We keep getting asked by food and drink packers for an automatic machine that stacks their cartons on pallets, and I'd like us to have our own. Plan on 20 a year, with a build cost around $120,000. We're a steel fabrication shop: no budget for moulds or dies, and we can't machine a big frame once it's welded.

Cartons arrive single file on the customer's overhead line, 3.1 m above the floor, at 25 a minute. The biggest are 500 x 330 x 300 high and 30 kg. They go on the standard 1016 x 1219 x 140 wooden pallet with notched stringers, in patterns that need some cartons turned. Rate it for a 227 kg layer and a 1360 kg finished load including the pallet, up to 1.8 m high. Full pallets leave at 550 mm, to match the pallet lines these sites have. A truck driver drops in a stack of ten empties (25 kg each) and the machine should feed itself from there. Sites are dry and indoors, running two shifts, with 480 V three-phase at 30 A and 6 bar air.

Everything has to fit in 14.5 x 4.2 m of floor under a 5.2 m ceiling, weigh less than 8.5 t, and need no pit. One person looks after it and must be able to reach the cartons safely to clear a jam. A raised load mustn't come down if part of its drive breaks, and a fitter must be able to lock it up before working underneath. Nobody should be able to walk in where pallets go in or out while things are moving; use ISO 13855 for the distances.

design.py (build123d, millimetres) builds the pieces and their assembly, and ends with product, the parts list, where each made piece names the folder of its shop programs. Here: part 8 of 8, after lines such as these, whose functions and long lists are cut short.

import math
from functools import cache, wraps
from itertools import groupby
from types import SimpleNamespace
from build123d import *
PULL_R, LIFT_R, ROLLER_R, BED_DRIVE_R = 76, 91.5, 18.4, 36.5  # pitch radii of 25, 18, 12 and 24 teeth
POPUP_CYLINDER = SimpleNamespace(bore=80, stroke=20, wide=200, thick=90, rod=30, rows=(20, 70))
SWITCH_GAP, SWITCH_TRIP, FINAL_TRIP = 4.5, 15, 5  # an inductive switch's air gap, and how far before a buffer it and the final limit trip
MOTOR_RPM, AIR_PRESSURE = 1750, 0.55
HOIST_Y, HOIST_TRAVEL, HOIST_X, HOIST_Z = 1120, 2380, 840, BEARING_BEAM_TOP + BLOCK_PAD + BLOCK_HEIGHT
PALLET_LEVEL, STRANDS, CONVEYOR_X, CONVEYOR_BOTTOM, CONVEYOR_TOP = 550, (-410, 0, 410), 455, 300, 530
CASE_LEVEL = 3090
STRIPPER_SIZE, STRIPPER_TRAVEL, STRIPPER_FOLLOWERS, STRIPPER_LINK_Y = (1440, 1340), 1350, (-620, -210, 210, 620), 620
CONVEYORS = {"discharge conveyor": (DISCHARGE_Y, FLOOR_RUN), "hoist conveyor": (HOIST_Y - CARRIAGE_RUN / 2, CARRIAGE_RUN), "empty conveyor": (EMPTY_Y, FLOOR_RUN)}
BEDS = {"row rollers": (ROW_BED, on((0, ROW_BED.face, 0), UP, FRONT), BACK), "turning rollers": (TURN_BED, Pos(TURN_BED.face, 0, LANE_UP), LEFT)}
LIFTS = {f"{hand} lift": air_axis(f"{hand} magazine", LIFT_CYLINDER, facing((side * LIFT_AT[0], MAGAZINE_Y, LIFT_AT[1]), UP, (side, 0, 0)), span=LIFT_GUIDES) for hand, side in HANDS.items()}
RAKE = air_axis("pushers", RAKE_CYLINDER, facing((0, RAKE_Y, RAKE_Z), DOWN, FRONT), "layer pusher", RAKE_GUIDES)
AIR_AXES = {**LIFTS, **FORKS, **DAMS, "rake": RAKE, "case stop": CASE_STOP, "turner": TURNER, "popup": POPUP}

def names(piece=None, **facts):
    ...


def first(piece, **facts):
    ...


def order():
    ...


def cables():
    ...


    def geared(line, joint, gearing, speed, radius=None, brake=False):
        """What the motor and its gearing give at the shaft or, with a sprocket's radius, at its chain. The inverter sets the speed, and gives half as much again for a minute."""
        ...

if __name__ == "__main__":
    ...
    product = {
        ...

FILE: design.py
        # Each chain-driven slide is placed by its motor's encoder, which its inductive switches set; their drive's current is limited to what the load needs.
        # A safety catch on each hoist shaft holds the carriage if a chain, key or brake of its drive fails, and the two lock pins hold it for service.
        # At the corner the pop-up belts rise level with the lane, draw each case against the backstop and sink; only then do the row rollers touch it, so it keeps its heading.
        "drives": [
            geared("hoist motor", "hoist", "hoist", 250, LIFT_R, True),
            geared("stripper shaft", "stripper", "pusher", 590, PULL_R, True),
            geared("layer pusher shaft", "layer pusher", "pusher", 670, PULL_R, True),
            geared("row pusher shaft", "row pusher", "row", 920, PULL_R, True),
            *[geared(name, name, "conveyor", 230) for name in CONVEYORS],
            geared("layer table", "layer table", "table", 700),
            geared("spacing belt", "spacing belt", "belt", 1160),
            geared("metering belt", "metering belt", "metering", 390, brake=True),
            *[geared(name, name, "bed", speed) for name, speed in zip(BEDS, (780, 1120))],
            geared("popup belts", "popup belts", "drum", 1680),
            *[{"joint": name, "by": [names(a.body().label)[names(a.slide().label).index(rod_end := first(a.slide().label, body=name))], rod_end],
               "rated": (thrust := int(0.9 * AIR_PRESSURE * math.pi * a.size.bore ** 2 / 4)), "peak": thrust, "speed": 100 if name in LIFTS else 400, "brake": name in LIFTS or a is RAKE} for name, a in AIR_AXES.items()],
        ],
        "tools": [{"on": "Carriage rail-2", "at": (0, HOIST_Y, PALLET_LEVEL), "payload_kg": 1360}, {"on": "Stripper plate-1", "at": (0, HOIST_Y, CASE_LEVEL), "payload_kg": 227}],
        # Supply: 480 V, three phases and earth, through the fused 30 A isolator. Two safety contactors in series feed the hoist's inverter and, by a 20 A breaker, the twelve small ones.
        # Each inverter drives one motor by one cable with earth: 7.5 kW 11 A for the hoist, 0.14 to 1.5 kW 0.5 to 3 A for the others. The pallet conveyors never run with the hoist.
        # The hoist, stripper and pusher cables also carry brake and encoder cores, the metering belt's its brake's. A resistor outside the cabinet takes the 3.9 kW of a full load coming down.
        # Earth: from the isolator to the terminal row's bar, and from there to a stud each on the cabinet, its door, the frame and the catwalk. Straps bond each floor conveyor to the tower and the pop-up to the frame, and the carriage is earthed by its motor's cable.
        # 24 V 10 A, from the power supply behind its 3 A breaker: controller, safety relay, contactor coils, cabinet fan, valves, touch screen, signal tower and sensors. A bus links the controller to the inverters.
        # Controller inputs, by the terminal row, a lead each.
        # Safety relay inputs: three stop buttons, the front and rear light curtains, two muting eyes, the hoist's final limit, the two safety catches and the two parked lock pins. Each curtain is reset at the station beside it.
        # Safety relay outputs: safe torque off to all inverters, the two mains contactors, a third contactor that cuts the hoist's brake coil, and the dump valve.
        # Air, 5.5 bar, from the site's hose: lockout valve, regulator, dump valve, valve terminal, then two lines to each of the eleven cylinders. Their reed switches and the regulator's pressure switch report to the terminal.
        # A stop dumps the air, and the valves' open centres vent both sides of each piston. Rod locks then hold the rake and the magazine's lifts; they also halt the lifts at the second pallet's notches.
        # A cable of several cores, and each cylinder's two lines to its two ports, are drawn to one spot
        "cables": cables(),
        "order": order(),
        "show": [
            {"move": {"metering belt": 300, "spacing belt": 900, "turning rollers": 900, "turner": 100, "popup": POPUP_CYLINDER.stroke, "popup belts": 1300, "hoist": HOIST_TRAVEL - SWITCH_TRIP, "left lift": 140, "right lift": 140}, "seconds": 1},
            {"move": {"turner": 0, "popup": 0, "row rollers": 700, "case stop": 100}, "seconds": 0.3},
            {"move": {"case stop": 0, "left fork": 125, "right fork": 125}, "seconds": 0.2},
            {"move": {"row pusher": 700, "layer table": 700, "left lift": 200, "right lift": 200}, "seconds": 0.6},
            {"move": {"row pusher": 0, "rake": 360}, "seconds": 0.4},
            {"move": {"layer pusher": 1500}, "seconds": 0.7},
            {"move": {"left dam": 125, "right dam": 125, "front dam": 125}, "seconds": 0.3},
            {"move": {"stripper": STRIPPER_TRAVEL, "rake": 0}, "seconds": 0.7},
            {"move": {"hoist": HOIST_TRAVEL - 400, "left dam": 0, "right dam": 0, "front dam": 0}, "seconds": 0.3},
            {"move": {"hoist": 0, "stripper": 0, "layer pusher": 0}, "seconds": 0.9},
            {"move": {"hoist conveyor": 720, "discharge conveyor": 720, "empty conveyor": 720}, "seconds": 0.6},
            {"move": {"left lift": 0, "right lift": 0}, "seconds": 0.2},
            {"move": {"left fork": 0, "right fork": 0}, "seconds": 0.2},
        ],
        "stands": False,
        "mounted": [*names("Foot plate"), *names("Base plate"), *names("Cabinet foot"), *names("Anchor foot")],  # anchored to the floor by their holes; the anchors are left to the site
        "carries": [{"on": names("Carriage wear strip"), "newtons": 13340}, {"on": ["Stripper plate-1"], "newtons": 2230}, {"on": ["Catwalk floor-2"], "newtons": 2000}],
        "spec": {"grams": 6500000, "volts": 480, "watts": 20000},
    }
